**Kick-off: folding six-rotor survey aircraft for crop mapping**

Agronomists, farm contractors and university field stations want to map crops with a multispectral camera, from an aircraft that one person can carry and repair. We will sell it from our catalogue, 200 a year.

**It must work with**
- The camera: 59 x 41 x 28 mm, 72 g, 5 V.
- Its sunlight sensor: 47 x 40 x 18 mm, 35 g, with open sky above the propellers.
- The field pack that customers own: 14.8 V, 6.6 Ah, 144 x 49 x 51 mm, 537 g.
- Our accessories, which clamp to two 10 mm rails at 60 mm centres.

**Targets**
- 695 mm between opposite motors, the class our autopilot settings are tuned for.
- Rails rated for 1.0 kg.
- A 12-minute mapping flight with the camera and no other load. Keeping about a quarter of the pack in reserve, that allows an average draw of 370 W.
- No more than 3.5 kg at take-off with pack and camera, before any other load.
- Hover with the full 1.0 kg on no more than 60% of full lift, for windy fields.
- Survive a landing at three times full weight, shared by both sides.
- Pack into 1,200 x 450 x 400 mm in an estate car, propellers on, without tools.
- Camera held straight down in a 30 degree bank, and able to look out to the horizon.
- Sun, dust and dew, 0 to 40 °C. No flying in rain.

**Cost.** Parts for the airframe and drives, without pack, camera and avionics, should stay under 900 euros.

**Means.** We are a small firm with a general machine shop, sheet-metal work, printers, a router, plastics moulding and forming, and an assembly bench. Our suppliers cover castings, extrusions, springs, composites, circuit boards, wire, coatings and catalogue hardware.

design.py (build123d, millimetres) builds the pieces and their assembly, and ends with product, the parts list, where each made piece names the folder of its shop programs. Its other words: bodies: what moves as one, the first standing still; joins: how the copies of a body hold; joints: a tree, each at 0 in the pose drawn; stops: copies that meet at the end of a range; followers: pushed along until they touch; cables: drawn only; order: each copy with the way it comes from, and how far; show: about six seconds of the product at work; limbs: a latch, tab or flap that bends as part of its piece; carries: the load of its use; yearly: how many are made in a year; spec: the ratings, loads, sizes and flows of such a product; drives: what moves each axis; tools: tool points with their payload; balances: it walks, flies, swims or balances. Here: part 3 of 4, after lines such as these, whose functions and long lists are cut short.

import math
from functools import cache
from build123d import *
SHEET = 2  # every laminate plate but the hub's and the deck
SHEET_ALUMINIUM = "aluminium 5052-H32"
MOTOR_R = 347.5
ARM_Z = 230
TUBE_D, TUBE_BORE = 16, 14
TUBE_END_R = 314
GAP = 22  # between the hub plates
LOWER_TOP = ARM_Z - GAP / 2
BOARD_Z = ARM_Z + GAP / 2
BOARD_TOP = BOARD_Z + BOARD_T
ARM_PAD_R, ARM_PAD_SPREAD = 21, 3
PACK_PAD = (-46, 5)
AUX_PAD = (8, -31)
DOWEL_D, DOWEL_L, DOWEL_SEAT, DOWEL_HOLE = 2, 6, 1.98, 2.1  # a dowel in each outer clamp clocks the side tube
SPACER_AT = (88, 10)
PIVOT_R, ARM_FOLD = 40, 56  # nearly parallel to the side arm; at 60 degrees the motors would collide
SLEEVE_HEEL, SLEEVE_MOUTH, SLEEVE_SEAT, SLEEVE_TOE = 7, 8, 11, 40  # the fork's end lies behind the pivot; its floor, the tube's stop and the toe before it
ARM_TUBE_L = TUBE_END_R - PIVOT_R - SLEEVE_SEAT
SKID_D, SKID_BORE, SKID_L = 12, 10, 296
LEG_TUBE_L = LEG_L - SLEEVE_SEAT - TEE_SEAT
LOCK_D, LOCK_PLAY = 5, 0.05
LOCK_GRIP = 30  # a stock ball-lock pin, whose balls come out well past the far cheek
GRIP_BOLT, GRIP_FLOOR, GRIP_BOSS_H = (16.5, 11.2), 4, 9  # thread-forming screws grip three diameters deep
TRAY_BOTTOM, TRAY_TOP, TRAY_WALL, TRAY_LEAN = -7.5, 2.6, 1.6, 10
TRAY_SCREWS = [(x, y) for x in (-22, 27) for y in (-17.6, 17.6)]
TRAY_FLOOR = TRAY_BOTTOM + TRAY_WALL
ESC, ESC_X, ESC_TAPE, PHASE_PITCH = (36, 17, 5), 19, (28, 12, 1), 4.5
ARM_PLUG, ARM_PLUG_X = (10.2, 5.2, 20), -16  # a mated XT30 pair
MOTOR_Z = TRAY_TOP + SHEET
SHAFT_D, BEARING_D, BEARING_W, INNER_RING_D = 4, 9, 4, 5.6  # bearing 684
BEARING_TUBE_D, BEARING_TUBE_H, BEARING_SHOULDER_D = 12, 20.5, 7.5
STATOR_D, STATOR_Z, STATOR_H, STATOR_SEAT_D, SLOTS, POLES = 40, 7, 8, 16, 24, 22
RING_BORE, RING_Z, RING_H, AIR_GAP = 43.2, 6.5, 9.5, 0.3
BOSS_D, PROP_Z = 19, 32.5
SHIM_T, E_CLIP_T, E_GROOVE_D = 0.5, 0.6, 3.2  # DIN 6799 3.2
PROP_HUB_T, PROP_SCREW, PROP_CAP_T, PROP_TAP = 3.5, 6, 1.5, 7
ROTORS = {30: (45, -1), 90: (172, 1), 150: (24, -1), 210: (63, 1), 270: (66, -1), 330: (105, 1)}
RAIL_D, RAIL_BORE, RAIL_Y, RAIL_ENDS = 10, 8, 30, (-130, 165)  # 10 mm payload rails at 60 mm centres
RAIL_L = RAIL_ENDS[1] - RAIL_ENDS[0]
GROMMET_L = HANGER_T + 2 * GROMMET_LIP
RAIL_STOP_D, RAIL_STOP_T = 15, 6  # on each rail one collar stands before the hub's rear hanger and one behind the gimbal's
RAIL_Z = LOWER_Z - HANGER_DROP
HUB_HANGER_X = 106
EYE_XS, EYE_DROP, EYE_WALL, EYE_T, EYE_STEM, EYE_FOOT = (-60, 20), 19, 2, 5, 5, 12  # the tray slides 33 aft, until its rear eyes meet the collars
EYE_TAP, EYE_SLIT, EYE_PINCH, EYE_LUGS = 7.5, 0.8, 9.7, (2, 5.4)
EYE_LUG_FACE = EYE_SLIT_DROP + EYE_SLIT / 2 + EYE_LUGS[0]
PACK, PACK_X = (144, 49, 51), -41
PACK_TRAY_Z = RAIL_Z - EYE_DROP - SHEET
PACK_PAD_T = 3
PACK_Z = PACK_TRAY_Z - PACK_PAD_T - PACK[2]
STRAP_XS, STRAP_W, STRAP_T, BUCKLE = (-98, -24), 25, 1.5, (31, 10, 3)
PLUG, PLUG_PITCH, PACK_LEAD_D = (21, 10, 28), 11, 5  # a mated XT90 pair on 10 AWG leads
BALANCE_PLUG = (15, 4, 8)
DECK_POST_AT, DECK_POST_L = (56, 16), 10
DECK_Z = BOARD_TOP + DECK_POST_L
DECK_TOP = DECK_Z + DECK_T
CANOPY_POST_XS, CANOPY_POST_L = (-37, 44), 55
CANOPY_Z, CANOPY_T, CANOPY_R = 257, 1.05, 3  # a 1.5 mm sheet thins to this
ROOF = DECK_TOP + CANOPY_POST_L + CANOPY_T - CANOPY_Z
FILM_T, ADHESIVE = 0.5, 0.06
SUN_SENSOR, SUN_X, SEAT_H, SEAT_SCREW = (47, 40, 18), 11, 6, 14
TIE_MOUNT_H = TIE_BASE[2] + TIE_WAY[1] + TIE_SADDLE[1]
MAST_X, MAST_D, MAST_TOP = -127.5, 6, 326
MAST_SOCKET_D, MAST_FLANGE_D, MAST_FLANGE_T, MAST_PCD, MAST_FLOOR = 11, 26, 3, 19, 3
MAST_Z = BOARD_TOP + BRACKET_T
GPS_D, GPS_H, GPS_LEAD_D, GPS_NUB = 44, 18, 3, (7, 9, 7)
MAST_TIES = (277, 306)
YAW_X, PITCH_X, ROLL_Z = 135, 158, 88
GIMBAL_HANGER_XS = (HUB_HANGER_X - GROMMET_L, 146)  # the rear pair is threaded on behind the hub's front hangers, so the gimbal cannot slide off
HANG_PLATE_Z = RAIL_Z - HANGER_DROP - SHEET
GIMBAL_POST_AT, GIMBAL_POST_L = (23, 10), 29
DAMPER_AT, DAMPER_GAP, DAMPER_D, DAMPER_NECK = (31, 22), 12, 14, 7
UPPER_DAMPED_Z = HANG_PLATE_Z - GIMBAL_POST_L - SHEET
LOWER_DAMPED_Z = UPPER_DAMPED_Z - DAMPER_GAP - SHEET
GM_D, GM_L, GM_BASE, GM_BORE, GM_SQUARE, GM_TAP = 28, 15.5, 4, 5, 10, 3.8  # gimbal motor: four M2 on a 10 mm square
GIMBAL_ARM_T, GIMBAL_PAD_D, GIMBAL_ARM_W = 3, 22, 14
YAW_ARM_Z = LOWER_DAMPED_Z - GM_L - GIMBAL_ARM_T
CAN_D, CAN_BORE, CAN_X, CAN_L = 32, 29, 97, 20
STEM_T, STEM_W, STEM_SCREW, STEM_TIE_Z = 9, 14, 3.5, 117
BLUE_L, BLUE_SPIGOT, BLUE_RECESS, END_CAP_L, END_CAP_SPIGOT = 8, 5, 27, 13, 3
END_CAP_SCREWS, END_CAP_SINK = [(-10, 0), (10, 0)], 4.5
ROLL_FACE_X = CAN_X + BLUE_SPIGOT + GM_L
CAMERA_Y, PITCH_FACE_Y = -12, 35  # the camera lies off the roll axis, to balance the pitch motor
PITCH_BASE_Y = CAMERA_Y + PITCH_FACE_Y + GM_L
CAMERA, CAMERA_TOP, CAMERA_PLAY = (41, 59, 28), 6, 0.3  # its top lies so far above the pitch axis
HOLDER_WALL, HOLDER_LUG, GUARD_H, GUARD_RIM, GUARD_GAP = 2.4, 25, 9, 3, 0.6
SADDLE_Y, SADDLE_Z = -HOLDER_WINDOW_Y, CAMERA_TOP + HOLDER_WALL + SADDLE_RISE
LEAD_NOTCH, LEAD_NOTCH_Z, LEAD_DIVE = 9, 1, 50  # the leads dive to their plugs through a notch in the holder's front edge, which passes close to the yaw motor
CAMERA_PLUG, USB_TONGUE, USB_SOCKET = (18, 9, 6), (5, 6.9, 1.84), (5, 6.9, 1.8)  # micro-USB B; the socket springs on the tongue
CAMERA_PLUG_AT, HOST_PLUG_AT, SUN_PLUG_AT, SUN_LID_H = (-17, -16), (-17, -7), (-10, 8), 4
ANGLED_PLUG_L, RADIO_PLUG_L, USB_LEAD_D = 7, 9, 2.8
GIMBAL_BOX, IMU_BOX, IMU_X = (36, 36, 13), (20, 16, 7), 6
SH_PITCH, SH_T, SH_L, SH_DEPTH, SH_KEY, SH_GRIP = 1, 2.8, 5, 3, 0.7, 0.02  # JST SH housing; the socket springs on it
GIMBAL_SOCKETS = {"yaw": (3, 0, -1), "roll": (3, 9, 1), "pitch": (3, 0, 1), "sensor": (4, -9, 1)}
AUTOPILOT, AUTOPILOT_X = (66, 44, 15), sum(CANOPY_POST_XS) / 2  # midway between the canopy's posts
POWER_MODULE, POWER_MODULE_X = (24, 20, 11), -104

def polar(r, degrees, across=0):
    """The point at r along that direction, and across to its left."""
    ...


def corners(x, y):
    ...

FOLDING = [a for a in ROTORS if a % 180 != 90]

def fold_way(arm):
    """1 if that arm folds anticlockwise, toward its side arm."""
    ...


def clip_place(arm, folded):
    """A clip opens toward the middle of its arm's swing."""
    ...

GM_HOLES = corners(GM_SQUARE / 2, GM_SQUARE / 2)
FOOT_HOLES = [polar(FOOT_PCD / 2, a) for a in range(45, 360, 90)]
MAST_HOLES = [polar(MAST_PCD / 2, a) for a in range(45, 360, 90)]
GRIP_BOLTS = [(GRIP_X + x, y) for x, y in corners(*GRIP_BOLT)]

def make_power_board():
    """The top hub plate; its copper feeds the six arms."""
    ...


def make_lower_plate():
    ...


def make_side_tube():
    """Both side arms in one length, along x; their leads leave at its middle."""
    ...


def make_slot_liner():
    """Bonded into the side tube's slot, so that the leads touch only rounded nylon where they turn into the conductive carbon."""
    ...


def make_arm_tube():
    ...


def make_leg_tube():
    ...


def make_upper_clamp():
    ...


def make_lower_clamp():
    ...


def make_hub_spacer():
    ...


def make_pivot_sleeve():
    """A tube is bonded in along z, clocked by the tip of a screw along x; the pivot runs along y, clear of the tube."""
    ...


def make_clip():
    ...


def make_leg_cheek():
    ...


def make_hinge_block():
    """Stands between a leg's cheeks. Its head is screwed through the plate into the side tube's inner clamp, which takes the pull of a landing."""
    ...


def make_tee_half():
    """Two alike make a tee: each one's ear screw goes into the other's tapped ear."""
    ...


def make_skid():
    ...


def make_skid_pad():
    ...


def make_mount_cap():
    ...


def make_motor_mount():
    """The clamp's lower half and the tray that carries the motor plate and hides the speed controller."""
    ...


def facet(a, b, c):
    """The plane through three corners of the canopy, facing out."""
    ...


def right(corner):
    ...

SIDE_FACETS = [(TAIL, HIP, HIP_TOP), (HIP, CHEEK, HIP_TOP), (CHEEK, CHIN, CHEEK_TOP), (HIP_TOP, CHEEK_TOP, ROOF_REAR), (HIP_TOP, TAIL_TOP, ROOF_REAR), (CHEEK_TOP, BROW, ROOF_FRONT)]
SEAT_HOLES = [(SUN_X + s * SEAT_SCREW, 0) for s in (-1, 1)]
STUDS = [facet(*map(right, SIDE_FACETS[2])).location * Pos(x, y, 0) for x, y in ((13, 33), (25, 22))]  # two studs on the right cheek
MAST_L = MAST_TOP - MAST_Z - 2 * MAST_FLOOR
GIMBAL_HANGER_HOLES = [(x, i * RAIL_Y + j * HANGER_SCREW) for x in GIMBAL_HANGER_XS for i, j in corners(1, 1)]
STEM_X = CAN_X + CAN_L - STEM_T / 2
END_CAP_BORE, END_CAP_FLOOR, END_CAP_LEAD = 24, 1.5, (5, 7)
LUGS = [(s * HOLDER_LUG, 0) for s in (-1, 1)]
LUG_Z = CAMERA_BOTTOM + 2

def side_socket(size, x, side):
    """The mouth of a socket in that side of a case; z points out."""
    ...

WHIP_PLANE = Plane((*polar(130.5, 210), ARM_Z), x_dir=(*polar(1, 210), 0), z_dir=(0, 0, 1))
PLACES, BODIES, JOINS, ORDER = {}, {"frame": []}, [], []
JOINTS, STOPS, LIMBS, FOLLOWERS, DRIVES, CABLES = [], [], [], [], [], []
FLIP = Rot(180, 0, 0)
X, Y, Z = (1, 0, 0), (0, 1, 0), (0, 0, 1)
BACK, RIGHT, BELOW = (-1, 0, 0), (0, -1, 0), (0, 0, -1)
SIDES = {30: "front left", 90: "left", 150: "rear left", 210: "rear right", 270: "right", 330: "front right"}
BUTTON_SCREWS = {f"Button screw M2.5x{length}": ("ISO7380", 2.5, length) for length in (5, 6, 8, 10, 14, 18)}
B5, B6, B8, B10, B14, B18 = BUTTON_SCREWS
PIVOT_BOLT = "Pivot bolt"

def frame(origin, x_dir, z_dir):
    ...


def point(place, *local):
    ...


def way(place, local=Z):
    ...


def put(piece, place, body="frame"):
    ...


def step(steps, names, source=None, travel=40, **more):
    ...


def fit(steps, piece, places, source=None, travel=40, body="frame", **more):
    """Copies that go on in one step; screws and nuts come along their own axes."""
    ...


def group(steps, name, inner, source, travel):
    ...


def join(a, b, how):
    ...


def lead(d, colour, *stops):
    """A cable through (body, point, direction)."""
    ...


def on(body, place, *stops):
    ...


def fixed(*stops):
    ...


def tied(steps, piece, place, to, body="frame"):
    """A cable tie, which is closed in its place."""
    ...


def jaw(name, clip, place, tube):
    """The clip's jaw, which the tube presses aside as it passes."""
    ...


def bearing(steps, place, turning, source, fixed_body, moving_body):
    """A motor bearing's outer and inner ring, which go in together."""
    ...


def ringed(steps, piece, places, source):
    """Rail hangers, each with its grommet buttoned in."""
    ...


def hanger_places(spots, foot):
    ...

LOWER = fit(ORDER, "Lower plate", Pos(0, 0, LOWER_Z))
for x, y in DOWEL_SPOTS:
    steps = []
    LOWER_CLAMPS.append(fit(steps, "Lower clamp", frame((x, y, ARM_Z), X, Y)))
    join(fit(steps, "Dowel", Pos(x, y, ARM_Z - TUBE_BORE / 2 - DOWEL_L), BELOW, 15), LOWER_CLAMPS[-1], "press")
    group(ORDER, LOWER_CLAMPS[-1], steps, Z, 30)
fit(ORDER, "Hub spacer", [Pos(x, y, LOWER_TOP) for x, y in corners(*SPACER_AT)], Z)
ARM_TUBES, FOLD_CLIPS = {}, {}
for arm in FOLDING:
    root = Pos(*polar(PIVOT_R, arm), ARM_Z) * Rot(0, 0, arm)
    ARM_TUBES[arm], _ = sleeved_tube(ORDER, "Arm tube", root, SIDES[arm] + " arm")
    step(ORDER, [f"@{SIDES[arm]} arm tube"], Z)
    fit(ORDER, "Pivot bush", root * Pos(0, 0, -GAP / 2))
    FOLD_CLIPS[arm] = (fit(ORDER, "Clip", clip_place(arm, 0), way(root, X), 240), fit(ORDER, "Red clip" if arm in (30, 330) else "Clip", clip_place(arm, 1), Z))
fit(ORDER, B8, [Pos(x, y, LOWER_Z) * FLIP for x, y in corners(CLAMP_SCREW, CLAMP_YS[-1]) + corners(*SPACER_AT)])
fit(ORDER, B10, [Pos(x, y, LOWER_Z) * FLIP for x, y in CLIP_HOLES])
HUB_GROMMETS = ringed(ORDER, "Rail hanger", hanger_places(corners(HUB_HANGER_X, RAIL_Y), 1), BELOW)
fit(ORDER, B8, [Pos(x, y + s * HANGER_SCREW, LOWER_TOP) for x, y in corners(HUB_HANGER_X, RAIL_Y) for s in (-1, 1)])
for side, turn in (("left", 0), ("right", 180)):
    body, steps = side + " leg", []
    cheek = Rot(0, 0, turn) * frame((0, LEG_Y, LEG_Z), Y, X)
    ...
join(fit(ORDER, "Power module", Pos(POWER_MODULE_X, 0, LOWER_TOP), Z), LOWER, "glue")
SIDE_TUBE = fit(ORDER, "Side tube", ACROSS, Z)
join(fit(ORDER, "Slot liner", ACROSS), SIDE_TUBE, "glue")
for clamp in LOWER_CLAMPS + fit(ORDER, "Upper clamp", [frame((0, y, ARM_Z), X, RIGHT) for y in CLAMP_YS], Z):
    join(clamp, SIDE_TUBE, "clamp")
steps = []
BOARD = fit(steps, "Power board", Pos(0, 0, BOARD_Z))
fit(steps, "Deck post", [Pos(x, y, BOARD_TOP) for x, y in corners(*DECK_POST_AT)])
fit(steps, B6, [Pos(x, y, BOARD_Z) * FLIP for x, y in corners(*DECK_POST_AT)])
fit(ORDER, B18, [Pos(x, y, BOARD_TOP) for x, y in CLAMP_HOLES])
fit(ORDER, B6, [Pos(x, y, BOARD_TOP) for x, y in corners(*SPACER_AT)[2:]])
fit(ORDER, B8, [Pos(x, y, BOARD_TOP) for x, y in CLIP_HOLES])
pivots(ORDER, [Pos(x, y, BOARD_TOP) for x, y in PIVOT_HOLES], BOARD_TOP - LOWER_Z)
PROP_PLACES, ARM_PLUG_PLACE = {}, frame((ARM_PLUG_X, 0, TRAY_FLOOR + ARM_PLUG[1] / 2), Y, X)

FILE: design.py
for arm, (parked, spin) in ROTORS.items():
    body, rotor = SIDES[arm] + " arm" if arm in FOLDING else "frame", SIDES[arm] + " rotor"
    mount = Rot(0, 0, arm) * Pos(MOTOR_R, 0, ARM_Z)
    foot = mount * Pos(0, 0, MOTOR_Z)
    bell = PROP_PLACES[arm] = foot * Rot(0, 0, parked - arm)
    red = arm in (30, 330)
    tray = fit(ORDER, "Red motor mount" if red else "Motor mount", mount, BELOW, body=body)
    cap = fit(ORDER, "Red mount cap" if red else "Mount cap", mount, body=body)
    fit(ORDER, "Tapping screw 2.5x12", [mount * Pos(x, y, GRIP_FLOOR) for x, y in GRIP_BOLTS], body=body)
    for half in (tray, cap):
        join(half, ARM_TUBES.get(arm, SIDE_TUBE), "clamp")
    tape = fit(ORDER, "Foam tape", mount * Pos(ESC_X, 0, TRAY_FLOOR), body=body)
    JOINS += [[tape, tray, "glue"], [fit(ORDER, "Speed controller", mount * Pos(ESC_X, 0, TRAY_FLOOR + ESC_TAPE[2]), body=body), tape, "glue"]]
    fit(ORDER, "Arm plug", mount * ARM_PLUG_PLACE, Z, body=body)

    steps, spinning = [], []
    base = fit(steps, "Motor base", foot, body=body)
    upper_seat = Pos(0, 0, BEARING_TUBE_H - BEARING_W)
    bearings = [bearing(steps, foot * upper_seat, bell * upper_seat, Z, body, rotor)]
    stator = put("Stator", foot, body)
    step(steps, [stator, put("Winding", foot, body)], Z, 25)
    join(stator, base, "glue")
    top = fit(spinning, "Bell", bell, body=rotor)
    shaft = fit(spinning, "Motor shaft", bell, BELOW, body=rotor)
    ring = fit(spinning, "Flux ring", bell * Pos(0, 0, RING_Z), BELOW, body=rotor)
    magnets = fit(spinning, "Magnet ring", bell, BELOW, body=rotor)
    # Bell, ring and magnets are balanced as one, to grade G6.3, with dabs of epoxy putty inside the rim
    JOINS += [[shaft, top, "press"], [ring, top, "glue"], [magnets, ring, "glue"]]
    # The shaft enters the upper bearing while a tube anvil, 5.5 across, backs its inner ring through the empty lower seat.
    # The lower bearing follows under a flat punch on both rings, with the foot's rim in a collet and the shaft's top on a stop
    group(steps, rotor, spinning, Z, 30)
    bearings.append(bearing(steps, foot, bell, BELOW, body, rotor))
    # The inner rings are a push fit on the shaft, held between its collar and the E-clip
    for outer_ring, inner_ring in bearings:
        JOINS += [[outer_ring, base, "press"], [inner_ring, shaft, "press"]]
    fit(steps, "Shim", bell * Pos(0, 0, -SHIM_T), BELOW, body=rotor)
    join(fit(steps, "E-clip", bell * Pos(0, 0, -SHIM_T - E_CLIP_T), way(bell, BACK), 30, body=rotor), shaft, "snap")
    fit(steps, "Motor plate", mount * Pos(0, 0, TRAY_TOP), BELOW, body=body)
    fit(steps, "Motor screw", [mount * Pos(x, y, TRAY_TOP) * FLIP for x, y in FOOT_HOLES], body=body)
    group(ORDER, SIDES[arm] + " motor", steps, Z, 30)
    fit(ORDER, "Tapping screw 2.5x8", [foot * Pos(x, y, 0) for x, y in TRAY_SCREWS], body=body)

    JOINTS.append({"name": rotor, "type": "hinge", "on": body, "moves": rotor, "at": point(foot, 0, 0, STATOR_Z), "axis": [0, 0, spin]})
    # 480 rpm/V is 0.0199 N m/A: 10 A lasting, and 7,100 rpm unloaded on 14.8 V. A charged pack gives 15.7 V at full throttle,
    #   which is 6,100 / 480 + 14 A x 0.21 ohm: the propeller settles at 6,100 rpm, takes 14 A and lifts 14 N
    DRIVES.append({"joint": rotor, "by": [stator, magnets], "rated": 0.2, "peak": 0.28, "speed": 42600, "brake": False})


def along_arm(arm):
    """The turn that lays that propeller along its arm, as is done before folding."""
    parked, spin = ROTORS[arm]
    return {SIDES[arm] + " rotor": (arm - parked) * spin % 180}


for arm, (flight, folded) in FOLD_CLIPS.items():
    name, tube = SIDES[arm] + " fold", ARM_TUBES[arm]
    JOINTS.insert(0, {"name": name, "type": "hinge", "on": "frame", "moves": SIDES[arm] + " arm", "at": [*polar(PIVOT_R, arm), ARM_Z], "axis": [0, 0, fold_way(arm)], "range": [0, ARM_FOLD],
                      "after": along_arm(arm) | along_arm(arm + 60 * fold_way(arm)), "holds_by": [flight, tube]})
    STOPS += [{"joint": name, "at": 0, "between": [tube, flight]}, {"joint": name, "at": ARM_FOLD, "between": [tube, folded]}]
    jaw(SIDES[arm] + " flight jaw", flight, clip_place(arm, 0), tube)
    jaw(SIDES[arm] + " transport jaw", folded, clip_place(arm, 1), tube)

# ---------------------------------------------------------------- pack tray
steps = []
PACK_TRAY = fit(steps, "Pack tray", Pos(0, 0, PACK_TRAY_Z))
EYE_SPOTS = [(x, s * RAIL_Y) for x in EYE_XS for s in (-1, 1)]
EYE_PLACES = [place * Rot(0, 180 * (y > 0), 0) for place, (x, y) in zip(hanger_places(EYE_SPOTS, -1), EYE_SPOTS)]
EYES = fit(steps, "Tray eye", EYE_PLACES, Z)
fit(steps, B8, [Pos(x, y, PACK_TRAY_Z) * FLIP for x, y in EYE_SPOTS])
join(fit(steps, "Pack pad", Pos(PACK_X, 0, PACK_TRAY_Z - PACK_PAD_T), BELOW), PACK_TRAY, "glue")
group(ORDER, "pack tray", steps, BELOW, 220)

# ---------------------------------------------------------------- gimbal
YAW, ROLL, PITCH = "gimbal yaw arm", "gimbal roll arm", "camera"
steps, hanging, swinging = [], [], []
can = frame((CAN_X, 0, ROLL_Z), Y, X)
camera = Pos(PITCH_X, CAMERA_Y, ROLL_Z)
yaw_motor, roll_motor = Pos(YAW_X, 0, LOWER_DAMPED_Z) * FLIP, can * Pos(0, 0, BLUE_SPIGOT)
pitch_motor = frame((PITCH_X, PITCH_BASE_Y, ROLL_Z), X, RIGHT)

def gimbal_motor(steps, name, place, fixed_body, moving_body, limits, source=None):
    parts = [put("Gimbal stator", place, fixed_body), put("Gimbal rotor", place, moving_body)]
    step(steps, parts, source, 30)
    JOINTS.append({"name": name, "type": "hinge", "on": fixed_body, "moves": moving_body, "at": point(place, 0, 0, GM_L / 2), "axis": way(place), "range": limits})
    DRIVES.append({"joint": name, "by": parts, "rated": 0.03, "peak": 0.05, "speed": 200, "brake": False})


def base_screws(steps, piece, motor, through, body):
    fit(steps, piece, [motor * Pos(x, y, -through) * FLIP for x, y in GM_HOLES], travel=12, body=body)


def rotor_screws(steps, motor, body):
    fit(steps, "Cap screw M2x6", [motor * Pos(x, y, GM_L + GIMBAL_ARM_T) for x, y in GM_HOLES], travel=12, body=body)


def bush(steps, place, piece, body, kind="Cable bush"):
    join(fit(steps, kind, place, travel=8, body=body), piece, "glue")


fit(hanging, "Lower damper plate", Pos(YAW_X, 0, LOWER_DAMPED_Z))
gimbal_motor(hanging, "gimbal yaw", yaw_motor, "frame", YAW, [-90, 90], BELOW)
base_screws(hanging, "Cap screw M2x5", yaw_motor, SHEET, "frame")
bush(hanging, Pos(YAW_X, 0, YAW_ARM_Z) * FLIP, fit(hanging, "Yaw arm", Pos(YAW_X, 0, YAW_ARM_Z), BELOW, body=YAW), YAW)
rotor_screws(hanging, yaw_motor, YAW)

blue = fit(swinging, "Roll ring", can * Pos(0, 0, -BLUE_L), body=YAW)
bush(swinging, can * FLIP, blue, YAW, "Long cable bush")
gimbal_motor(swinging, "gimbal roll", roll_motor, YAW, ROLL, [-45, 45], X)
base_screws(swinging, "Cap screw M2x8", roll_motor, BLUE_SPIGOT, YAW)
end_cap = can * Pos(0, 0, -BLUE_L - END_CAP_L)
cap = fit(swinging, "Roll cap", end_cap, BACK, body=YAW)
fit(swinging, "Countersunk screw", [end_cap * Pos(x, y, 0) * FLIP for x, y in END_CAP_SCREWS], body=YAW)
bush(swinging, end_cap * Pos(0, CAN_D / 2, END_CAP_LEAD[1]) * Rot(-90, 0, 0), cap, YAW, "Long cable bush")
HOUSING = fit(swinging, "Roll housing", can, body=YAW)
for s in (-1, 1):
    fit(swinging, "Pan screw M2x4", can * Pos(0, s * CAN_D / 2, BLUE_SPIGOT / 2) * Rot(-90 * s, 0, 0), body=YAW)
bush(swinging, roll_motor * Pos(0, 0, GM_L + GIMBAL_ARM_T), fit(swinging, "Roll arm", Pos(ROLL_FACE_X, 0, ROLL_Z), X, body=ROLL), ROLL)
rotor_screws(swinging, roll_motor, ROLL)
gimbal_motor(swinging, "gimbal pitch", pitch_motor, ROLL, PITCH, [-15, 105], RIGHT)
base_screws(swinging, "Cap screw M2x6", pitch_motor, GIMBAL_ARM_T, ROLL)
HOLDER = fit(swinging, "Camera holder", camera, RIGHT, body=PITCH)
rotor_screws(swinging, pitch_motor, PITCH)
CAMERA_COPY = fit(swinging, "Camera", camera, BELOW, body=PITCH)
fit(swinging, "Camera guard", camera, BELOW, body=PITCH)
fit(swinging, "Tapping screw 2.5x10", [camera * Pos(x, y, LUG_Z - 3) * FLIP for x, y in LUGS], body=PITCH)
IMU_PLACE = camera * Pos(IMU_X, 0, CAMERA_TOP + HOLDER_WALL)
IMU, IMU_PLUG_PLACE = fit(swinging, "Inertial sensor", IMU_PLACE, body=PITCH), IMU_PLACE * side_socket(IMU_BOX, 0, 1)
join(IMU, HOLDER, "glue")
join(fit(swinging, "Inertial sensor plug", IMU_PLUG_PLACE, travel=10, body=PITCH), IMU, "press")
CAMERA_PLUG_PLACE, HOST_PLUG_PLACE = (camera * Pos(CAMERA[0] / 2, *at) for at in (CAMERA_PLUG_AT, HOST_PLUG_AT))
fit(swinging, "Camera plug", CAMERA_PLUG_PLACE, X, body=PITCH)
fit(swinging, "Angled plug", HOST_PLUG_PLACE, X, body=PITCH)
group(hanging, "roll and pitch", swinging, BELOW, 40)
fit(hanging, B8, [Pos(STEM_X, s * STEM_SCREW, YAW_ARM_Z + GIMBAL_ARM_T) for s in (-1, 1)], travel=10, body=YAW)

fit(steps, "Hanger plate", Pos(0, 0, HANG_PLATE_Z))
GIMBAL_SPOTS = [(x, s * RAIL_Y) for x in GIMBAL_HANGER_XS for s in (-1, 1)]
GIMBAL_GROMMETS = ringed(steps, "Rail hanger", hanger_places(GIMBAL_SPOTS[:2], -1), Z)
GIMBAL_GROMMETS += ringed(steps, "Orange rail hanger", hanger_places(GIMBAL_SPOTS[2:], -1), Z)
fit(steps, B6, [Pos(x, y, HANG_PLATE_Z) * FLIP for x, y in GIMBAL_HANGER_HOLES])
posts = [Pos(YAW_X + x, y, UPPER_DAMPED_Z + SHEET) for x, y in corners(*GIMBAL_POST_AT)]
fit(steps, "Gimbal post", posts, BELOW)
fit(steps, B6, [p * Pos(0, 0, GIMBAL_POST_L + SHEET) for p in posts])
UPPER_DAMPED = fit(steps, "Upper damper plate", Pos(YAW_X, 0, UPPER_DAMPED_Z), BELOW)
fit(steps, B6, [p * Pos(0, 0, -SHEET) * FLIP for p in posts])
CONTROLLER_PLACE = Pos(YAW_X, 0, UPPER_DAMPED_Z + SHEET)
CONTROLLER = fit(steps, "Gimbal controller", CONTROLLER_PLACE, Y, 60)
join(CONTROLLER, UPPER_DAMPED, "glue")
for damper in fit(steps, "Damper", [Pos(YAW_X + x, y, UPPER_DAMPED_Z - DAMPER_GAP / 2) for x, y in corners(*DAMPER_AT)], BELOW):
    JOINS += [[damper, UPPER_DAMPED, "snap"], [damper, "Lower damper plate-1", "snap"]]
group(steps, "gimbal axes", hanging, BELOW, 30)
# Leads go through hollow shafts and bushes with bare crimp contacts, 1.6 across. Each housing is clicked on afterwards, and comes off again when its lances are lifted
GIMBAL_PLUGS = {name: CONTROLLER_PLACE * side_socket(GIMBAL_BOX, x, side) for name, (poles, x, side) in GIMBAL_SOCKETS.items()}
for name, place in GIMBAL_PLUGS.items():
    join(fit(steps, "Inertial sensor plug" if name == "sensor" else "Gimbal motor plug", place), CONTROLLER, "press")
group(ORDER, "gimbal", steps, BELOW, 220)

# ---------------------------------------------------------------- rails: each is pushed through four grommets, two eyes and two collars
# The rear collars keep the rails from sliding aft; the front ones keep them from sliding forward, and shut the gimbal's rear hangers against the hub's
STOP_OFF = (GROMMET_L + RAIL_STOP_T) / 2
STOP_SPOTS = [(x, s) for x in (STOP_OFF - HUB_HANGER_X, GIMBAL_HANGER_XS[0] - STOP_OFF) for s in (-1, 1)]
COLLARS = [fit(ORDER, "Rail stop", frame((x, s * RAIL_Y, RAIL_Z), BELOW, (-s, 0, 0)) * Pos(0, 0, -RAIL_STOP_T / 2), (0, s, 0)) for x, s in STOP_SPOTS]
RAILS = fit(ORDER, "Rail", [frame((RAIL_ENDS[0], s * RAIL_Y, RAIL_Z), Y, X) for s in (-1, 1)], X, RAIL_L)
fit(ORDER, B8, [place * Pos(EYE_PINCH, EYE_LUG_FACE, 0) * Rot(-90, 0, 0) for place in EYE_PLACES])
for grips, how in ((EYES + COLLARS, "clamp"), (HUB_GROMMETS + GIMBAL_GROMMETS, "press")):
    for k, grip in enumerate(grips):
        join(grip, RAILS[k % 2], how)

# ---------------------------------------------------------------- avionics
UNITS = {"Receiver": ((26, 40, 12), (0, 68)), "Regulator": ((28, 24, 11), (0, -58)), "Telemetry radio": ((28, 16, 9), (2, -84)),
         "Buzzer": ((14, 14, 7, 6.9), polar(68, 30)), "Arming switch": ((12, 12, 9, 5.9), (37, 80)), "Status lamp": ((18, 18, 8), polar(68, 150))}
UNIT_SOCKETS = {"Receiver": [(13, -10, 2, 8)], "Regulator": [(14, 3, 2, 12)]}
for unit, (size, at) in UNITS.items():
    join(fit(ORDER, unit, Pos(*at, BOARD_TOP)), BOARD, "glue")
size, at = UNITS["Telemetry radio"]
RADIO_PLUG_PLACE = Pos(*at, BOARD_TOP) * Pos(size[0] / 2, 0, size[2] / 2)
fit(ORDER, "Radio plug", RADIO_PLUG_PLACE, X, 10)
steps = []
DECK = fit(steps, "Deck", Pos(0, 0, DECK_Z))
fit(steps, "Canopy post", [Pos(x, 0, DECK_TOP) for x in CANOPY_POST_XS])
fit(steps, B8, [Pos(x, 0, DECK_Z) * FLIP for x in CANOPY_POST_XS])
group(ORDER, "deck", steps, Z, 40)
fit(ORDER, B8, [Pos(x, y, DECK_TOP) for x, y in corners(*DECK_POST_AT)])
join(fit(ORDER, "Autopilot", Pos(AUTOPILOT_X, 0, DECK_TOP), travel=70), DECK, "glue")

steps = []
bush(steps, Pos(POWER_MODULE_X, 0, MAST_Z), fit(steps, "Mast bracket", Pos(0, 0, BOARD_TOP)), "frame")
foot = fit(steps, "Mast foot", Pos(MAST_X, 0, MAST_Z))
fit(steps, B6, [Pos(MAST_X + x, y, BOARD_TOP) * FLIP for x, y in MAST_HOLES])
mast = fit(steps, "Mast", Pos(MAST_X, 0, MAST_Z + MAST_FLOOR))
head = fit(steps, "Mast head", Pos(MAST_X, 0, MAST_TOP) * FLIP, Z)
# The rod is bonded into foot and head with epoxy, so that the compass keeps its heading
JOINS += [[mast, foot, "glue"], [mast, head, "glue"]]
join(fit(steps, "Satellite antenna", Pos(MAST_X, 0, MAST_TOP)), head, "glue")
group(ORDER, "mast", steps, Z, 40)
for z in MAST_TIES:
    tied(ORDER, "Cable tie", Pos(MAST_X, 0, z), mast)
fit(ORDER, B8, [Pos(x, y, MAST_Z) for x, y in corners(*SPACER_AT)[:2]])

# ---------------------------------------------------------------- canopy
steps, dome = [], Pos(0, 0, CANOPY_Z)
CANOPY = fit(steps, "Canopy", dome)
quarters = facet(*SIDE_FACETS[0]).location, facet(*map(right, SIDE_FACETS[0])).location
for quarter, film in zip(quarters, (Pos(0, 0, FILM_T + ADHESIVE) * FLIP, Pos(0, 0, ADHESIVE))):
    join(fit(steps, "Reflector", dome * quarter * film, way(quarter)), CANOPY, "glue")
seat = fit(steps, "Sensor seat", dome * Pos(SUN_X, 0, ROOF))
fit(steps, "Tapping screw 2.5x6", [dome * Pos(x, y, ROOF - CANOPY_T) * FLIP for x, y in SEAT_HOLES], travel=70)
sun = dome * Pos(SUN_X, 0, ROOF + SEAT_H)
sensor = put("Sunlight sensor", sun)
step(steps, [sensor, put("Sensor diffuser", sun * Pos(0, 0, SUN_SENSOR[2] - SUN_LID_H))], Z)
join(sensor, seat, "glue")
TIE_PLACE = dome * facet(*map(right, SIDE_FACETS[3])).location * Pos(109, 17, ADHESIVE)
TIE_MOUNT = fit(steps, "Tie mount", TIE_PLACE)
join(TIE_MOUNT, CANOPY, "glue")
fit(steps, B6, [dome * stud * Pos(0, 0, -CANOPY_T) * FLIP for stud in STUDS], travel=20)
fit(steps, "Lock nut M2.5", [dome * stud * Pos(0, 0, 0.05) for stud in STUDS])
ORDER.append({"group": "canopy", "steps": steps})
step(ORDER, ["@canopy"], path=[[0, 0, 4], [22, 0, 24], [0, 0, 80]])
fit(ORDER, "Thumb screw", dome * Pos(CANOPY_POST_XS[0], 0, ROOF))
fit(ORDER, B5, dome * Pos(CANOPY_POST_XS[1], 0, ROOF))
SUN_PLUG_PLACE = sun * Pos(SUN_SENSOR[0] / 2, *SUN_PLUG_AT)
fit(ORDER, "Camera plug", SUN_PLUG_PLACE, X)
# Each plug is held by the springs of its socket
for plug, unit in (("Camera plug-1", CAMERA_COPY), ("Angled plug-1", CAMERA_COPY), ("Camera plug-2", sensor), ("Radio plug-1", "Telemetry radio-1")):
    join(plug, unit, "press")
# The camera's leads are laid on with their plugs and tied down last; none passes a closed eye
tied(ORDER, "Camera tie", camera * Pos(0, SADDLE_Y, SADDLE_Z) * Rot(0, 0, 90), HOLDER, PITCH)
tied(ORDER, "Stem tie", Pos(STEM_X, 0, STEM_TIE_Z), HOUSING, YAW)
tied(ORDER, "Canopy tie", TIE_PLACE * Pos(0, 0, TIE_MOUNT_H), TIE_MOUNT)

# ---------------------------------------------------------------- pack, aerial and propellers
PACK_COPY = fit(ORDER, "Pack", Pos(PACK_X, 0, PACK_Z), BACK, 160)
for x in STRAP_XS:
    strap = put("Strap", Pos(x, 0, PACK_Z))
    step(ORDER, [strap], in_place="threaded")
    JOINS += [[strap, PACK_COPY, "tie"], [strap, PACK_TRAY, "tie"]]
PLUG_PLACES = Pos(-166, -20, 157) * Rot(0, -30, 0) * Rot(0, 0, 90), Pos(-166, -20, 203) * Rot(0, 25, 0)
fit(ORDER, "Power plug", list(PLUG_PLACES), BACK)
BALANCE_PLACE = Pos(-160, -38, 176) * Rot(0, 40, 0)
fit(ORDER, "Balance plug", BALANCE_PLACE, RIGHT)
tied(ORDER, "Whip aerial", WHIP_PLANE.location, ARM_TUBES[210], "rear right arm")
for arm, (parked, spin) in ROTORS.items():
    rotor, seat = SIDES[arm] + " rotor", PROP_PLACES[arm] * Pos(0, 0, PROP_Z)
    fit(ORDER, "Propeller CCW" if spin > 0 else "Propeller CW", seat, body=rotor)
    fit(ORDER, "Propeller cap", seat * Pos(0, 0, PROP_HUB_T), body=rotor)
    fit(ORDER, "Propeller screw", [seat * Pos(s * PROP_SCREW, 0, PROP_HUB_T + PROP_CAP_T) for s in (-1, 1)], body=rotor)

# ================================================================ cables
# 14.8 V, 25 A in hover, 60 A lasting and 84 A at full throttle: pack (66 A, 132 A briefly), two XT90 pairs, power module, 10 AWG pair, power board.
#   As on multirotors generally, the flight rail has no fuse, since one that opened would stop all six motors. Only the regulator's branch is fused.
#   The pack has no circuit of its own: the autopilot reads the power module and lands the aircraft at low voltage.
#   From the board: six 18 AWG pairs (14 A each), soldered in before the board is fitted and laid through the tubes. Each ends in an XT30 plug in the motor mount,
#   for its 30 A speed controller; three phase wires with bullet plugs go on to the motor.
# 5 V 3 A: power module to autopilot, and on to receiver, radio, satellite antenna, status lamp, buzzer and arming switch by their own plugged leads.
#   The power module's lead gets its housing after it has passed the bush in the mast bracket.
# 12 V 2 A: board, its 5 A fuse, regulator, gimbal controller. From there a three-core lead to each gimbal motor (0.6 A) and a four-core one to the inertial sensor (20 mA).
#   Each has its own keyed JST SH plug (1 A) in a side of the controller, between the dampers; the sensor's lead has one at both ends.
# 5 V 3 A: regulator to camera (1.6 A) by a 22 AWG pair of its own, 0.4 m long, which drops 0.07 V. The sunlight sensor (0.2 A) has its own USB lead to the
#   camera's host socket. These three hang in one loop for the yaw axis and one for roll and pitch.
# Each speed controller takes its throttle from the autopilot by a signal lead. There are no brakes or encoders. The arming switch stops
#   all six motors; the pack's plug isolates the aircraft.
# A folding arm's leads pass its pivot bush together, on the inside of the fold, so that folding only slackens them. Silicone steadies them at their pads
PAIR = ((1, "red"), (-1, "black"))
ESC_ENDS, ESC_Z = (ESC_X - ESC[0] / 2, ESC_X + ESC[0] / 2), TRAY_FLOOR + ESC_TAPE[2] + ESC[2] / 2
PILOT_Z, PILOT_ENDS, PILOT_SIDE = DECK_TOP + AUTOPILOT[2] / 2, [AUTOPILOT_X + s * (AUTOPILOT[0] / 2 - 1) for s in (-1, 1)], AUTOPILOT[1] / 2 - 1


def past_pivot(body, radial, inside, y, z):
    """From the hub into the tube: round the bush of a folding arm, on the inside of its fold, or straight in at y for a side arm."""
    if not inside:
        return on(body, radial, ((33, y, z), X), ((70, y, z), X))
    return on("frame", radial, ((PIVOT_R - 4, inside * 5.2, z), X)) + on(body, radial, ((PIVOT_R + SLEEVE_SEAT, inside * 2.2, z), X), ((70, inside * 2.2, z), X))


for arm in ROTORS:
    body, radial = SIDES[arm] + " arm" if arm in FOLDING else "frame", Pos(0, 0, ARM_Z) * Rot(0, 0, arm)
    mount, side = radial * Pos(MOTOR_R, 0, 0), 1 if arm < 180 else -1
    plug, inside = mount * ARM_PLUG_PLACE, fold_way(arm) if arm in FOLDING else 0
    for s, colour in PAIR:
        y, pin = s * ARM_PAD_SPREAD, s * ARM_PLUG[0] / 4
        lead(2.4, colour, *on("frame", radial, ((ARM_PAD_R, y, GAP / 2), BELOW)), *past_pivot(body, radial, inside, y, s * inside * 1.3 - 0.5),
             *on(body, mount, ((-40, pin, -1.5), X)), *on(body, plug, ((pin, 0, -ARM_PLUG[2] / 2), Z)))
        lead(2.4, colour, *on(body, plug, ((pin, 0, ARM_PLUG[2] / 2), Z)), *on(body, mount, ((ESC_ENDS[0], pin, ESC_Z), X)))
    x, y = polar(6, arm)
    lead(1.4, "white", *on(body, mount, ((ESC_ENDS[0], 0, ESC_Z + 1.5), BACK), ((-8, 0, 0.6), BACK), ((-26, 0, 0.8), BACK), ((-40, 0, 3), BACK)),
         *[(on_body, at, [-v for v in heading]) for on_body, at, heading in reversed(past_pivot(body, radial, inside, 0, 3.2))],
         *on("frame", radial, ((13, 0, 6), (-1, 0, 0.5)), ((6, 0, 13), (-0.1, 0, 1))),
         *fixed(((x, side * 14, 249), (0, side, 0)), ((x, side * 26, 249), (0, side, 0)), ((x, side * 33, 255.5), Z), ((x, side * 26, PILOT_Z), (0, -side, 0)), ((x, side * PILOT_SIDE, PILOT_Z), (0, -side, 0))))
    for s, colour in ((1, "red"), (0, "blue"), (-1, "black")):
        y, out, top = 2.4 * s, 9 * s, MOTOR_Z + 1.3
        lead(2.2, colour, *on(body, mount, ((ESC_ENDS[1] - 1, s * PHASE_PITCH, ESC_Z), X), ((45, s * PHASE_PITCH, ESC_Z), X), ((63, out, -6.5), (1, 0.1 * s, 0)), ((71, out, 1.5), Z), ((63, out, 9.5), (-1, -0.1 * s, 0)),
                              ((42, y, top + 0.3), BACK), ((20, y, top), BACK), ((13.4, y, MOTOR_Z + STATOR_Z - 2), (-0.5, 0, 0.87))))

LOWER_PLUG, UPPER_PLUG = PLUG_PLACES
MODULE_Z, PACK_END = LOWER_TOP + 5.5, PACK_X - PACK[0] / 2
for s, colour in PAIR:
    pin, y, near = -s * PLUG_PITCH / 2, s * PACK_PAD[1], -s * PACK_LEAD_D / 2
    lead(PACK_LEAD_D, colour, *fixed(((PACK_END, -10 + near, 172), BACK), ((-120, -12 + near, 172), (-1, -0.2, 0)), ((-133, -17 + near, 157), (0.1, -0.2, -1)), ((-131, -20 + pin, 143), (-0.2, 0, -1)),
                                     ((-145, -20 + pin, 134), BACK)), *on("frame", LOWER_PLUG, ((pin, 0, -PLUG[2] / 2), Z)))
    lead(PACK_LEAD_D, colour, *on("frame", LOWER_PLUG, ((pin, 0, PLUG[2] / 2), Z)), *on("frame", UPPER_PLUG, ((pin, 0, -PLUG[2] / 2), Z)))
    lead(PACK_LEAD_D, colour, *on("frame", UPPER_PLUG, ((pin, 0, PLUG[2] / 2), Z)), *fixed(((-126, 0.8 * y, MODULE_Z), X), ((POWER_MODULE_X - POWER_MODULE[0] / 2, 0.8 * y, MODULE_Z), X)))
    outlet, pad = ((POWER_MODULE_X + POWER_MODULE[0] / 2 - 1, 0.8 * y, MODULE_Z), X), ((PACK_PAD[0], y, BOARD_Z), Z)
    lead(PACK_LEAD_D, colour, *fixed(outlet, ((PACK_PAD[0] - BOARD_Z + MODULE_Z, 0.8 * y, MODULE_Z), X), pad))
    lead(1.6, colour, *fixed(((s * AUX_PAD[0], AUX_PAD[1], BOARD_TOP), Z), ((s * AUX_PAD[0], -37, 248.6), RIGHT), ((s * AUX_PAD[0], -46, 248.6), RIGHT)))
lead(4, "white", *fixed(((PACK_END, -20, 172), BACK), ((-125, -24, 183), (-0.2, -0.3, 1)), ((-135, -32, 195), (-1, -0.5, 0))), *on("frame", BALANCE_PLACE, ((0, 0, BALANCE_PLUG[2] / 2), BELOW)))  # balance lead

lead(2.4, "black", *fixed(((POWER_MODULE_X, 0, LOWER_TOP + POWER_MODULE[2]), Z), ((POWER_MODULE_X, 0, 247), Z), ((-88, -4, 259), X), ((-50, -9, PILOT_Z), X), ((PILOT_ENDS[0], -9, PILOT_Z), X)))
lead(GPS_LEAD_D, "black", *fixed(((MAST_X, GPS_D / 2 - 2, MAST_TOP + 1), (0, -0.3, -1)),
                                 *[((MAST_X, (MAST_D + GPS_LEAD_D) / 2, z), BELOW) for z in MAST_TIES[::-1]], ((MAST_X, 9.5, 268), (0, 0.3, -1)), ((-116, 9, 251), X), ((-92, 9, 251), (1, 0, 0.1)), ((-68, 9, 259), (1, 0, 0.35)),
                                 ((PILOT_ENDS[0], 15, PILOT_Z), X)))
lead(1.8, "white", *fixed(((12, 58, 249), X), ((22, 49, 251), (0, -1, 0.3)), ((16, 30, PILOT_Z), RIGHT), ((16, PILOT_SIDE, PILOT_Z), RIGHT)))  # receiver
lead(1.8, "black", *on("frame", RADIO_PLUG_PLACE, ((RADIO_PLUG_L, 0, 0), X)), *fixed(((32, -76, 247.5), Y), ((25, -52, 252), (-0.3, 1, 0.3)), ((16, -30, PILOT_Z), Y), ((16, -PILOT_SIDE, PILOT_Z), Y)))  # radio
lead(1.4, "black", *fixed(((52, 34, 246), BACK), ((36, 36, 254), (-0.6, 0, 0.8)), ((22, 28, PILOT_Z), RIGHT), ((22, PILOT_SIDE, PILOT_Z), RIGHT)))  # buzzer
lead(1.4, "black", *fixed(((37, 74.5, 246), RIGHT), ((32, 46, 250), (-0.5, -0.8, 0.3)), ((19, 29, PILOT_Z), RIGHT), ((19, PILOT_SIDE, PILOT_Z), RIGHT)))  # arming switch
lead(1.4, "black", *fixed(((-50, 36, 247), X), ((-28, 38, 253), (0.8, 0, 0.6)), ((-14, 28, PILOT_Z), RIGHT), ((-14, PILOT_SIDE, PILOT_Z), RIGHT)))  # status lamp
lead(1.8, "black", *fixed(((-10, -82, 248.5), BACK), ((-60, -84, 249), BACK)), ("rear right arm", (-95, -84, 248), (-0.9, 0.3, -0.2)), ("rear right arm", (-106.5, -73.5, 236), BELOW))  # aerial

BOX_Z, BOX_BACK = UPPER_DAMPED_Z + SHEET + GIMBAL_BOX[2] / 2, YAW_X - GIMBAL_BOX[0] / 2


def to_gimbal(y):
    """Down through the front windows of both hub plates to the gimbal controller."""
    return fixed(((72, y, BOARD_Z - 2), BELOW), ((72, y, 200), BELOW), ((100, y, BOX_Z), X), ((BOX_BACK + 1, y, BOX_Z), X))


def to_camera(k, d):
    """Through the same windows, in a loop to the tie on the roll housing's stem, in another to the holder's saddle, and down its notch; k sets the lead off the middle of the three."""
    y, z = CAMERA_Y + SADDLE_Y + k, ROLL_Z + SADDLE_Z + d / 2
    (out, up), (ahead, down) = polar(d / 2, 90 - LEAD_DIVE), polar(1, -LEAD_DIVE)
    return [*fixed(((72, k - 8, BOARD_Z - 2), BELOW), ((72, k - 8, 200), BELOW), ((70 + k, -26, 168), (0, -0.5, -1)), ((82 + k, -38, 138), (0.8, 0, -0.6))),
            *[(YAW, at, heading) for at, heading in (((111 + k, -13, 128), (0.3, 0.7, -0.6)), ((STEM_X + k, -STEM_W / 2 - 1.5, STEM_TIE_Z), BELOW), ((115 + k, -22, 105), (0.2, -1, -0.1)))],
            (ROLL, (134, k - 48, 104), X), (PITCH, (PITCH_X, y, z), X), (PITCH, (PITCH_X + CAMERA[0] / 2 + out, y, ROLL_Z + CAMERA_TOP + up), (ahead, 0, down))]


lead(2.4, "black", *fixed(((13, -51, 248), X), ((42, -34, 248), (0.8, 0.6, 0)), ((66, -16, 249), (0.5, 0.85, 0))), *to_gimbal(-1))
lead(1.6, "black", *fixed(((PILOT_ENDS[1], 7, PILOT_Z), X), ((60, 6, PILOT_Z), X), ((72, 4, 250), BELOW)), *to_gimbal(4))
for s, colour in PAIR:
    k = -1.45 - 0.85 * s
    lead(1.7, colour, *fixed(((13, -57 - s, 248), X), ((44, -40 - s, 248), (0.8, 0.6, 0)), ((67, -24 - s, 249), (0.5, 0.85, 0))), *to_camera(k, 1.7),
         *on(PITCH, CAMERA_PLUG_PLACE, ((11.5 + s, 0, CAMERA_PLUG[2] / 2), BELOW)))
lead(USB_LEAD_D, "black", *on("frame", SUN_PLUG_PLACE, ((CAMERA_PLUG[0], 0, 0), X), ((CAMERA_PLUG[0] + 7.5, -6, -5), (-0.1, -0.8, -0.6))), *on("frame", TIE_PLACE, *[((0, y, TIE_MOUNT_H + USB_LEAD_D / 2), RIGHT) for y in (4, -4)]),
     *fixed(((47, -51.5, 294.5), (0.3, -0.65, -0.7)), ((55, -63, 275), (0.3, -0.48, -0.82)), ((62, -73.5, 255), (0.1, -0.1, -1)), ((64, -64, 246), (0.2, 1, 0)), ((73, -20, 251), Y)), *to_camera(1.7, USB_LEAD_D),
     *on(PITCH, HOST_PLUG_PLACE, ((ANGLED_PLUG_L - 2, 0, CAMERA_PLUG[2] / 2), BELOW)))

YAW_BASE_Z = LOWER_DAMPED_Z - GM_BASE / 2
SH_OUT, GAP_Z = SH_L - SH_DEPTH, UPPER_DAMPED_Z - DAMPER_GAP / 2
lead(1.4, "black", *on("frame", GIMBAL_PLUGS["yaw"], ((0, 0, SH_OUT), Z)), *fixed(((YAW_X, -31, 153), BELOW), ((YAW_X, -19, YAW_BASE_Z), Y), ((YAW_X, -GM_D / 2, YAW_BASE_Z), Y)))
CAP_LEAD_X = CAN_X - BLUE_L - END_CAP_L + END_CAP_LEAD[1]


def through_yaw_shaft(name, a, b):
    """From that plug round the upper damper plate's edge, in between the plates, through the yaw shaft and along the stem's left side; a and b set the lead off the middle."""
    x = GIMBAL_SOCKETS[name][1]
    return [*on("frame", GIMBAL_PLUGS[name], ((0, 0, SH_OUT), Z)),
            *fixed(((YAW_X + x, 29, (BOX_Z + GAP_Z) / 2), BELOW), ((YAW_X + x, 21, GAP_Z - b), RIGHT), ((YAW_X + x / 3, 7 + b, GAP_Z - b), (-x / 18, -1, 0)),
                   ((YAW_X + a, b, LOWER_DAMPED_Z + 1), BELOW)),
            (YAW, (YAW_X + a, b, YAW_ARM_Z), BELOW), (YAW, (126, 7 + b, 118 - a), (-0.8, 0.6, 0))]


def to_roll_shaft(name, a, b):
    """On round the stem and into the roll cap."""
    return [*through_yaw_shaft(name, a, b), *[(YAW, at, heading) for at, heading in (
        ((110, 11 + b, 118 - a), BACK), ((91, 3 + b, 119 - a), (-0.9, -0.4, -0.1)), ((CAP_LEAD_X + a, b, ROLL_Z + 20), BELOW), ((CAP_LEAD_X + a, b, ROLL_Z + 9), BELOW), ((CAN_X - 5, b, ROLL_Z + a), X))]]


def through_roll_shaft(b):
    return [(ROLL, (ROLL_FACE_X + GIMBAL_ARM_T, b, ROLL_Z - 0.6), X), (ROLL, (126, 6 + b, ROLL_Z + 1.5 * b), Y), (ROLL, (124, PITCH_BASE_Y - 16.5, ROLL_Z + 1.5 * b), Y)]


ROLL_BASE_X = CAN_X + BLUE_SPIGOT + GM_BASE / 2
lead(1.2, "black", *through_yaw_shaft("roll", 1.2, 0), (YAW, (112, 17, 110), (-0.6, 0.4, -0.7)), (YAW, (ROLL_BASE_X, 23, ROLL_Z + 6), BELOW),
     (YAW, (ROLL_BASE_X, CAN_D / 2 + 1, ROLL_Z), RIGHT), (YAW, (ROLL_BASE_X, GM_D / 2, ROLL_Z), RIGHT))
lead(1.2, "black", *to_roll_shaft("pitch", -0.6, -1), *through_roll_shaft(-1), (ROLL, (135, PITCH_BASE_Y - 3, ROLL_Z), X), (ROLL, (PITCH_X - GM_D / 2, PITCH_BASE_Y - GM_BASE / 2, ROLL_Z), X))
lead(1.2, "black", *to_roll_shaft("sensor", -0.6, 1), *through_roll_shaft(1), (ROLL, (131, PITCH_BASE_Y - 7.5, 98), (0.5, 0.2, 0.8)), (ROLL, (148, PITCH_BASE_Y - 12.5, 109), (1, -0.4, 0.1)),
     (PITCH, (PITCH_X + IMU_X, CAMERA_Y + 22, 107), (0.1, -0.85, -0.5)), *on(PITCH, IMU_PLUG_PLACE, ((0, 0, SH_OUT), BELOW)))

# ================================================================ pieces
LAMINATE, ALUMINIUM, NYLON = "phenolic laminate", "aluminium 6061-T6", "PA6-GF30"
CARBON_LOOK, BLACK, RED = "#17181a plastic", "#1d1e20 plastic", "#d0262b plastic"
GREY_ANODISED, BLACK_ANODISED, RED_ANODISED = "#77787c anodised aluminium", "#1b1b1d anodised aluminium", "#a3101c anodised aluminium"


def made(folder, material, finish, **more):
    return {"folder": folder, "material": material, "finish": finish, **more}


def bought(name, finish, grams, material="ABS", **more):
    return {"bought": name, "finish": finish, "grams": grams, "material": material, **more}


def carbon_tube(d, bore, length):
    """Stock tube, which its supplier cuts to length and drills."""
    grams = 1.55e-3 * math.pi / 4 * (d ** 2 - bore ** 2) * length
    return bought(f"roll-wrapped carbon fibre tube {d} x {bore}, {length:.0f} long", CARBON_LOOK, round(grams, 1), "carbon fibre")


def motor_threads(start, end):
    return [{"male": False, "d": 2, "pitch": 0.4, "from": [x, y, start], "to": [x, y, end]} for x, y in GM_HOLES]


STATOR_KIT = "wound stator 4008, 24 slots, 480 rpm/V, 0.21 ohm, 14.8 V 14 A"
GIMBAL_MOTOR = "brushless gimbal motor 2206, 28 mm across, with hollow shaft, 12 slots 14 poles, 12 V 0.6 A"
SUN_UNIT = "sunlight sensor, four bands, 5 V 1 W"

SCREWS = {**BUTTON_SCREWS, PIVOT_BOLT: ("ISO7380", 3, 35), "Motor screw": ("ISO7380", 3, 6), "Propeller screw": ("ISO7380", 3, 10),
          "Cap screw M2.5x10": ("ISO4762", 2.5, 10), "Cap screw M2.5x25": ("ISO4762", 2.5, 25),
          "Cap screw M2x5": ("ISO4762", 2, 5), "Cap screw M2x6": ("ISO4762", 2, 6), "Cap screw M2x8": ("ISO4762", 2, 8), "Pan screw M2x4": ("ISO7045", 2, 4),
          "Tapping screw 2.5x12": ("TAPPING", 2.5, 12), "Tapping screw 2.5x10": ("TAPPING", 2.5, 10), "Tapping screw 2.5x8": ("TAPPING", 2.5, 8), "Tapping screw 2.5x6": ("TAPPING", 2.5, 6)}
PIECES = {
    "Power board": made("power_board", "FR4", "black plastic"),
    "Lower plate": made("lower_plate", LAMINATE, CARBON_LOOK),
    "Slot liner": made("slot_liner", "PA12", BLACK),
    "Upper clamp": made("upper_clamp", ALUMINIUM, GREY_ANODISED),
    "Lower clamp": made("lower_clamp", ALUMINIUM, GREY_ANODISED),
    "Hub spacer": made("hub_spacer", ALUMINIUM, BLACK_ANODISED),
    "Pivot sleeve": made("pivot_sleeve", NYLON, BLACK),
    "Clip": made("clip", NYLON, BLACK),
    "Red clip": made("clip", NYLON, RED),
    "Leg cheek": made("leg_cheek", LAMINATE, CARBON_LOOK),
    "Hinge block": made("hinge_block", ALUMINIUM, BLACK_ANODISED),
    "Tee half": made("tee_half", NYLON, BLACK),
    "Skid pad": made("skid_pad", "rubber EPDM", "black rubber"),
    "Motor mount": made("motor_mount", NYLON, BLACK),
    "Red motor mount": made("motor_mount", NYLON, RED),
    "Mount cap": made("mount_cap", NYLON, BLACK),
    "Red mount cap": made("mount_cap", NYLON, RED),
    "Motor plate": made("motor_plate", LAMINATE, CARBON_LOOK),
    "Motor base": made("motor_base", ALUMINIUM, RED_ANODISED),
    "Bell": made("bell", ALUMINIUM, RED_ANODISED),
    "Flux ring": made("flux_ring", "mild steel S235", "black paint"),
    "Motor shaft": made("motor_shaft", "stainless steel 303", "stainless steel"),
    "Propeller cap": made("propeller_cap", SHEET_ALUMINIUM, BLACK_ANODISED),
    "Rail hanger": made("rail_hanger", ALUMINIUM, BLACK_ANODISED),
    "Orange rail hanger": made("rail_hanger", ALUMINIUM, "#e07a1c anodised aluminium"),
    "Tray eye": made("tray_eye", NYLON, BLACK),
    "Pack tray": made("pack_tray", LAMINATE, CARBON_LOOK),
    "Pack pad": made("pack_pad", "foam", "black foam"),
    "Deck": made("deck", LAMINATE, CARBON_LOOK),
    "Deck post": made("deck_post", ALUMINIUM, BLACK_ANODISED),
    "Canopy post": made("canopy_post", ALUMINIUM, BLACK_ANODISED),
    "Canopy": made("canopy", "ASA", "white plastic"),
    "Reflector": made("reflector", "PET", "#d9661a plastic"),
    "Sensor seat": made("sensor_seat", "PA12", BLACK),
    "Mast bracket": made("mast_bracket", SHEET_ALUMINIUM, BLACK_ANODISED),
    "Mast foot": made("mast_foot", ALUMINIUM, BLACK_ANODISED),
    "Mast head": made("mast_head", ALUMINIUM, BLACK_ANODISED),
    "Hanger plate": made("hanger_plate", LAMINATE, CARBON_LOOK),
    "Gimbal post": made("gimbal_post", ALUMINIUM, BLACK_ANODISED),
    "Upper damper plate": made("upper_damper_plate", LAMINATE, CARBON_LOOK),
    "Lower damper plate": made("lower_damper_plate", LAMINATE, CARBON_LOOK),
    "Yaw arm": made("yaw_arm", SHEET_ALUMINIUM, BLACK_ANODISED),
    "Roll housing": made("roll_housing", ALUMINIUM, BLACK_ANODISED),
    "Roll ring": made("roll_ring", ALUMINIUM, "#1a55d6 anodised aluminium"),
    "Roll cap": made("roll_cap", ALUMINIUM, BLACK_ANODISED),
    "Roll arm": made("roll_arm", SHEET_ALUMINIUM, BLACK_ANODISED),
    "Camera holder": made("camera_holder", "PA12", BLACK),
    "Camera guard": made("camera_guard", "PA12", BLACK),
    "Side tube": carbon_tube(TUBE_D, TUBE_BORE, 2 * TUBE_END_R),
    "Arm tube": carbon_tube(TUBE_D, TUBE_BORE, ARM_TUBE_L),
    "Leg tube": carbon_tube(TUBE_D, TUBE_BORE, LEG_TUBE_L),
    "Skid": carbon_tube(SKID_D, SKID_BORE, SKID_L),
    "Rail": carbon_tube(RAIL_D, RAIL_BORE, RAIL_L),
    "Mast": bought(f"pultruded carbon fibre rod {MAST_D}, {MAST_L:.0f} long", CARBON_LOOK, 3.3, "carbon fibre"),
    "Propeller CW": bought("carbon fibre propeller 13 x 5.5 inch, clockwise, balanced", "#5b6370 plastic", 16, "carbon fibre"),
    "Propeller CCW": bought("carbon fibre propeller 13 x 5.5 inch, anticlockwise, balanced", "#5b6370 plastic", 16, "carbon fibre"),
    "Pivot bush": bought("plain anodised aluminium spacer 5 x 3.2 x 22", BLACK_ANODISED, 0.7, "aluminium"),
    "Rail stop": bought("nylon clamp collar for 10 mm tube, with its screw", BLACK, 1.5, "PA6"),
    "Stator": bought(STATOR_KIT, "dark grey steel", 30, "electrical steel M270-35A"),
    "Winding": bought(STATOR_KIT, "copper", 14, "copper"),
    "Magnet ring": bought("rotor magnet ring, 22 poles, NdFeB N45SH, 43.2 x 40.6 x 8", "nickel", 11, "steel"),
    "Bearing outer ring": {"bought": "BEARING 684"},
    "Bearing inner ring": {"bought": "BEARING 684"},
    "Shim": bought("brass shim washer 4 x 5.6 x 0.5", "brass", 0.05, "brass"),
    "E-clip": {"bought": "DIN6799 3.2"},
    "Speed controller": bought("sensorless brushless speed controller (ESC) 30 A, 7.4 to 25 V, sleeved", BLACK, 12),
    "Foam tape": bought("double-sided foam tape 12 x 1", "black foam", 0.1, "foam"),
    "Arm plug": bought("XT30 plug pair, 15 A lasting, 30 A peak", "#f0a830 plastic", 2, "PA6"),
    "Grommet": bought("silicone grommet for 10 mm tube, 17 mm groove, 9.6 bore", "black rubber", 1.5, "silicone"),
    "Damper": bought("gimbal damper ball 14 mm", "black rubber", 1.3, "silicone"),
    "Gimbal stator": bought(GIMBAL_MOTOR, BLACK_ANODISED, 16, "aluminium", threads=motor_threads(0, GM_TAP)),
    "Gimbal rotor": bought(GIMBAL_MOTOR, BLACK_ANODISED, 12, "aluminium", threads=motor_threads(GM_L, GM_L - GM_TAP)),
    "Gimbal controller": bought("three-axis brushless gimbal controller, 12 V, 1.5 A an axis", BLACK, 18),
    "Inertial sensor": bought("gimbal inertial sensor, 5 V 20 mA", BLACK, 4),
    "Gimbal motor plug": bought("JST SH plug housing, 3 poles, 1 A, with crimp contacts", "white plastic", 0.05, "PA6"),
    "Inertial sensor plug": bought("JST SH plug housing, 4 poles, 1 A, with crimp contacts", "white plastic", 0.05, "PA6"),
    "Camera": bought("multispectral camera 59 x 41 x 28, 5 V 8 W", "#c8141e plastic", 72),
    "Camera plug": bought("micro-USB plug", BLACK, 2),
    "Angled plug": bought("angled micro-USB plug", BLACK, 1),
    "Radio plug": bought("micro-USB plug with metal shell", "nickel", 1),
    "Sunlight sensor": bought(SUN_UNIT, "#c8141e plastic", 30),
    "Sensor diffuser": bought(SUN_UNIT, "#2a2a2e plastic", 5),
    "Tie mount": bought("self-adhesive cable tie mount", BLACK, 0.5, "PA6"),
    "Cable tie": bought("cable tie 2.5 x 100", "white plastic", 0.2, "PA6", flexible=True),
    "Stem tie": bought("cable tie 2.5 x 100, black", BLACK, 0.2, "PA6", flexible=True),
    "Camera tie": bought("cable tie 2.5 x 100, black", BLACK, 0.1, "PA6", flexible=True),
    "Canopy tie": bought("cable tie 2.5 x 100, black", BLACK, 0.1, "PA6", flexible=True),
    "Cable bush": bought("nylon flanged cable bush for a 5 mm hole, 2.8 long", BLACK, 0.05, "PA6"),
    "Long cable bush": bought("nylon flanged cable bush for a 5 mm hole, 4.8 long", BLACK, 0.05, "PA6"),
    "Autopilot": bought("autopilot with gyros, accelerometers and barometer, 5 V 0.3 A", "#2c2d31 plastic", 38),
    "Receiver": bought("2.4 GHz control receiver, 5 V", BLACK, 14),
    "Regulator": bought("step-down regulator, 14.8 V to 12 V 2 A and 5 V 3 A", "#55575c plastic", 20),
    "Telemetry radio": bought("433 MHz telemetry radio, 5 V 0.1 A", "#b3a888 plastic", 12),
    "Buzzer": bought("piezo buzzer 5 V", BLACK, 3),
    "Arming switch": bought("arming push button 3.3 V", BLACK, 3),
    "Status lamp": bought("status lamp module 5 V", "#b9bcc2 plastic", 6),
    "Satellite antenna": bought("GNSS antenna with compass, 5 V", "#202024 plastic", 32),
    "Whip aerial": bought("433 MHz wire dipole with cable tie", "black plastic", 6, "spring steel", flexible=True),
    "Power module": bought("power module: 120 A current and voltage sensor with 5 V 3 A supply", BLACK, 22),
    "Pack": bought("lithium polymer battery 4S 14.8 V 6600 mAh, 66 A lasting, 132 A peak, with balance lead", "#1f9e46 plastic", 537),
    "Strap": bought("hook-and-loop strap 25 mm", "black fabric", 7, "fabric"),
    "Power plug": bought("XT90 plug pair, 90 A lasting, 120 A peak", "#f0a830 plastic", 14, "PA6"),
    "Balance plug": bought("JST-XH balance plug, 5 poles", "white plastic", 0.5, "PA6"),
    "Lock pin": bought(f"ball-lock pin {LOCK_D} x {LOCK_GRIP}", "blackened steel", 5.5, "stainless steel"),
    "Thumb screw": bought("thumb screw M2.5x6", "#f0b42a plastic", 1, "PA6", threads=[{"male": True, "d": 2.5, "pitch": 0.45, "from": [0, 0, 0], "to": [0, 0, -6]}]),
    "Dowel": {"bought": f"ISO2338 {DOWEL_D}x{DOWEL_L}"},
    "Countersunk screw": {"bought": "ISO10642 M2x25", "finish": "blackened steel"},
    "Washer": {"bought": "ISO7089 M3"},
    "Lock nut M2.5": {"bought": "ISO10511 M2.5"},
    "Lock nut M3": {"bought": "ISO10511 M3"},
    **{name: {"bought": f"{standard} {'' if standard == 'TAPPING' else 'M'}{d}x{length}", "finish": "stainless steel" if name in ("Propeller screw", B5) else "blackened steel"}
       for name, (standard, d, length) in SCREWS.items()},
}


def copies(piece, shape):
    return [place * shape for place in PLACES[piece]]


if __name__ == "__main__":
    assembly = Compound(children=[
        *copies("Power board", make_power_board()),  # Power board
        *copies("Lower plate", make_lower_plate()),  # Lower plate
        *copies("Side tube", make_side_tube()),  # Side tube
        *copies("Slot liner", make_slot_liner()),  # Slot liner
        *copies("Arm tube", make_arm_tube()),  # Arm tube
        *copies("Upper clamp", make_upper_clamp()),  # Upper clamp
        *copies("Lower clamp", make_lower_clamp()),  # Lower clamp
        *copies("Hub spacer", make_hub_spacer()),  # Hub spacer
        *copies("Pivot sleeve", make_pivot_sleeve()),  # Pivot sleeve
        *copies("Clip", make_clip()),  # Clip
        *copies("Red clip", make_clip()),  # Red clip
        *copies("Leg tube", make_leg_tube()),  # Leg tube
        *copies("Leg cheek", make_leg_cheek()),  # Leg cheek
        *copies("Hinge block", make_hinge_block()),  # Hinge block
        *copies("Tee half", make_tee_half()),  # Tee half
        *copies("Skid", make_skid()),  # Skid
        *copies("Skid pad", make_skid_pad()),  # Skid pad
        *copies("Motor mount", make_motor_mount()),  # Motor mount
        *copies("Red motor mount", make_motor_mount()),  # Red motor mount
        *copies("Mount cap", make_mount_cap()),  # Mount cap
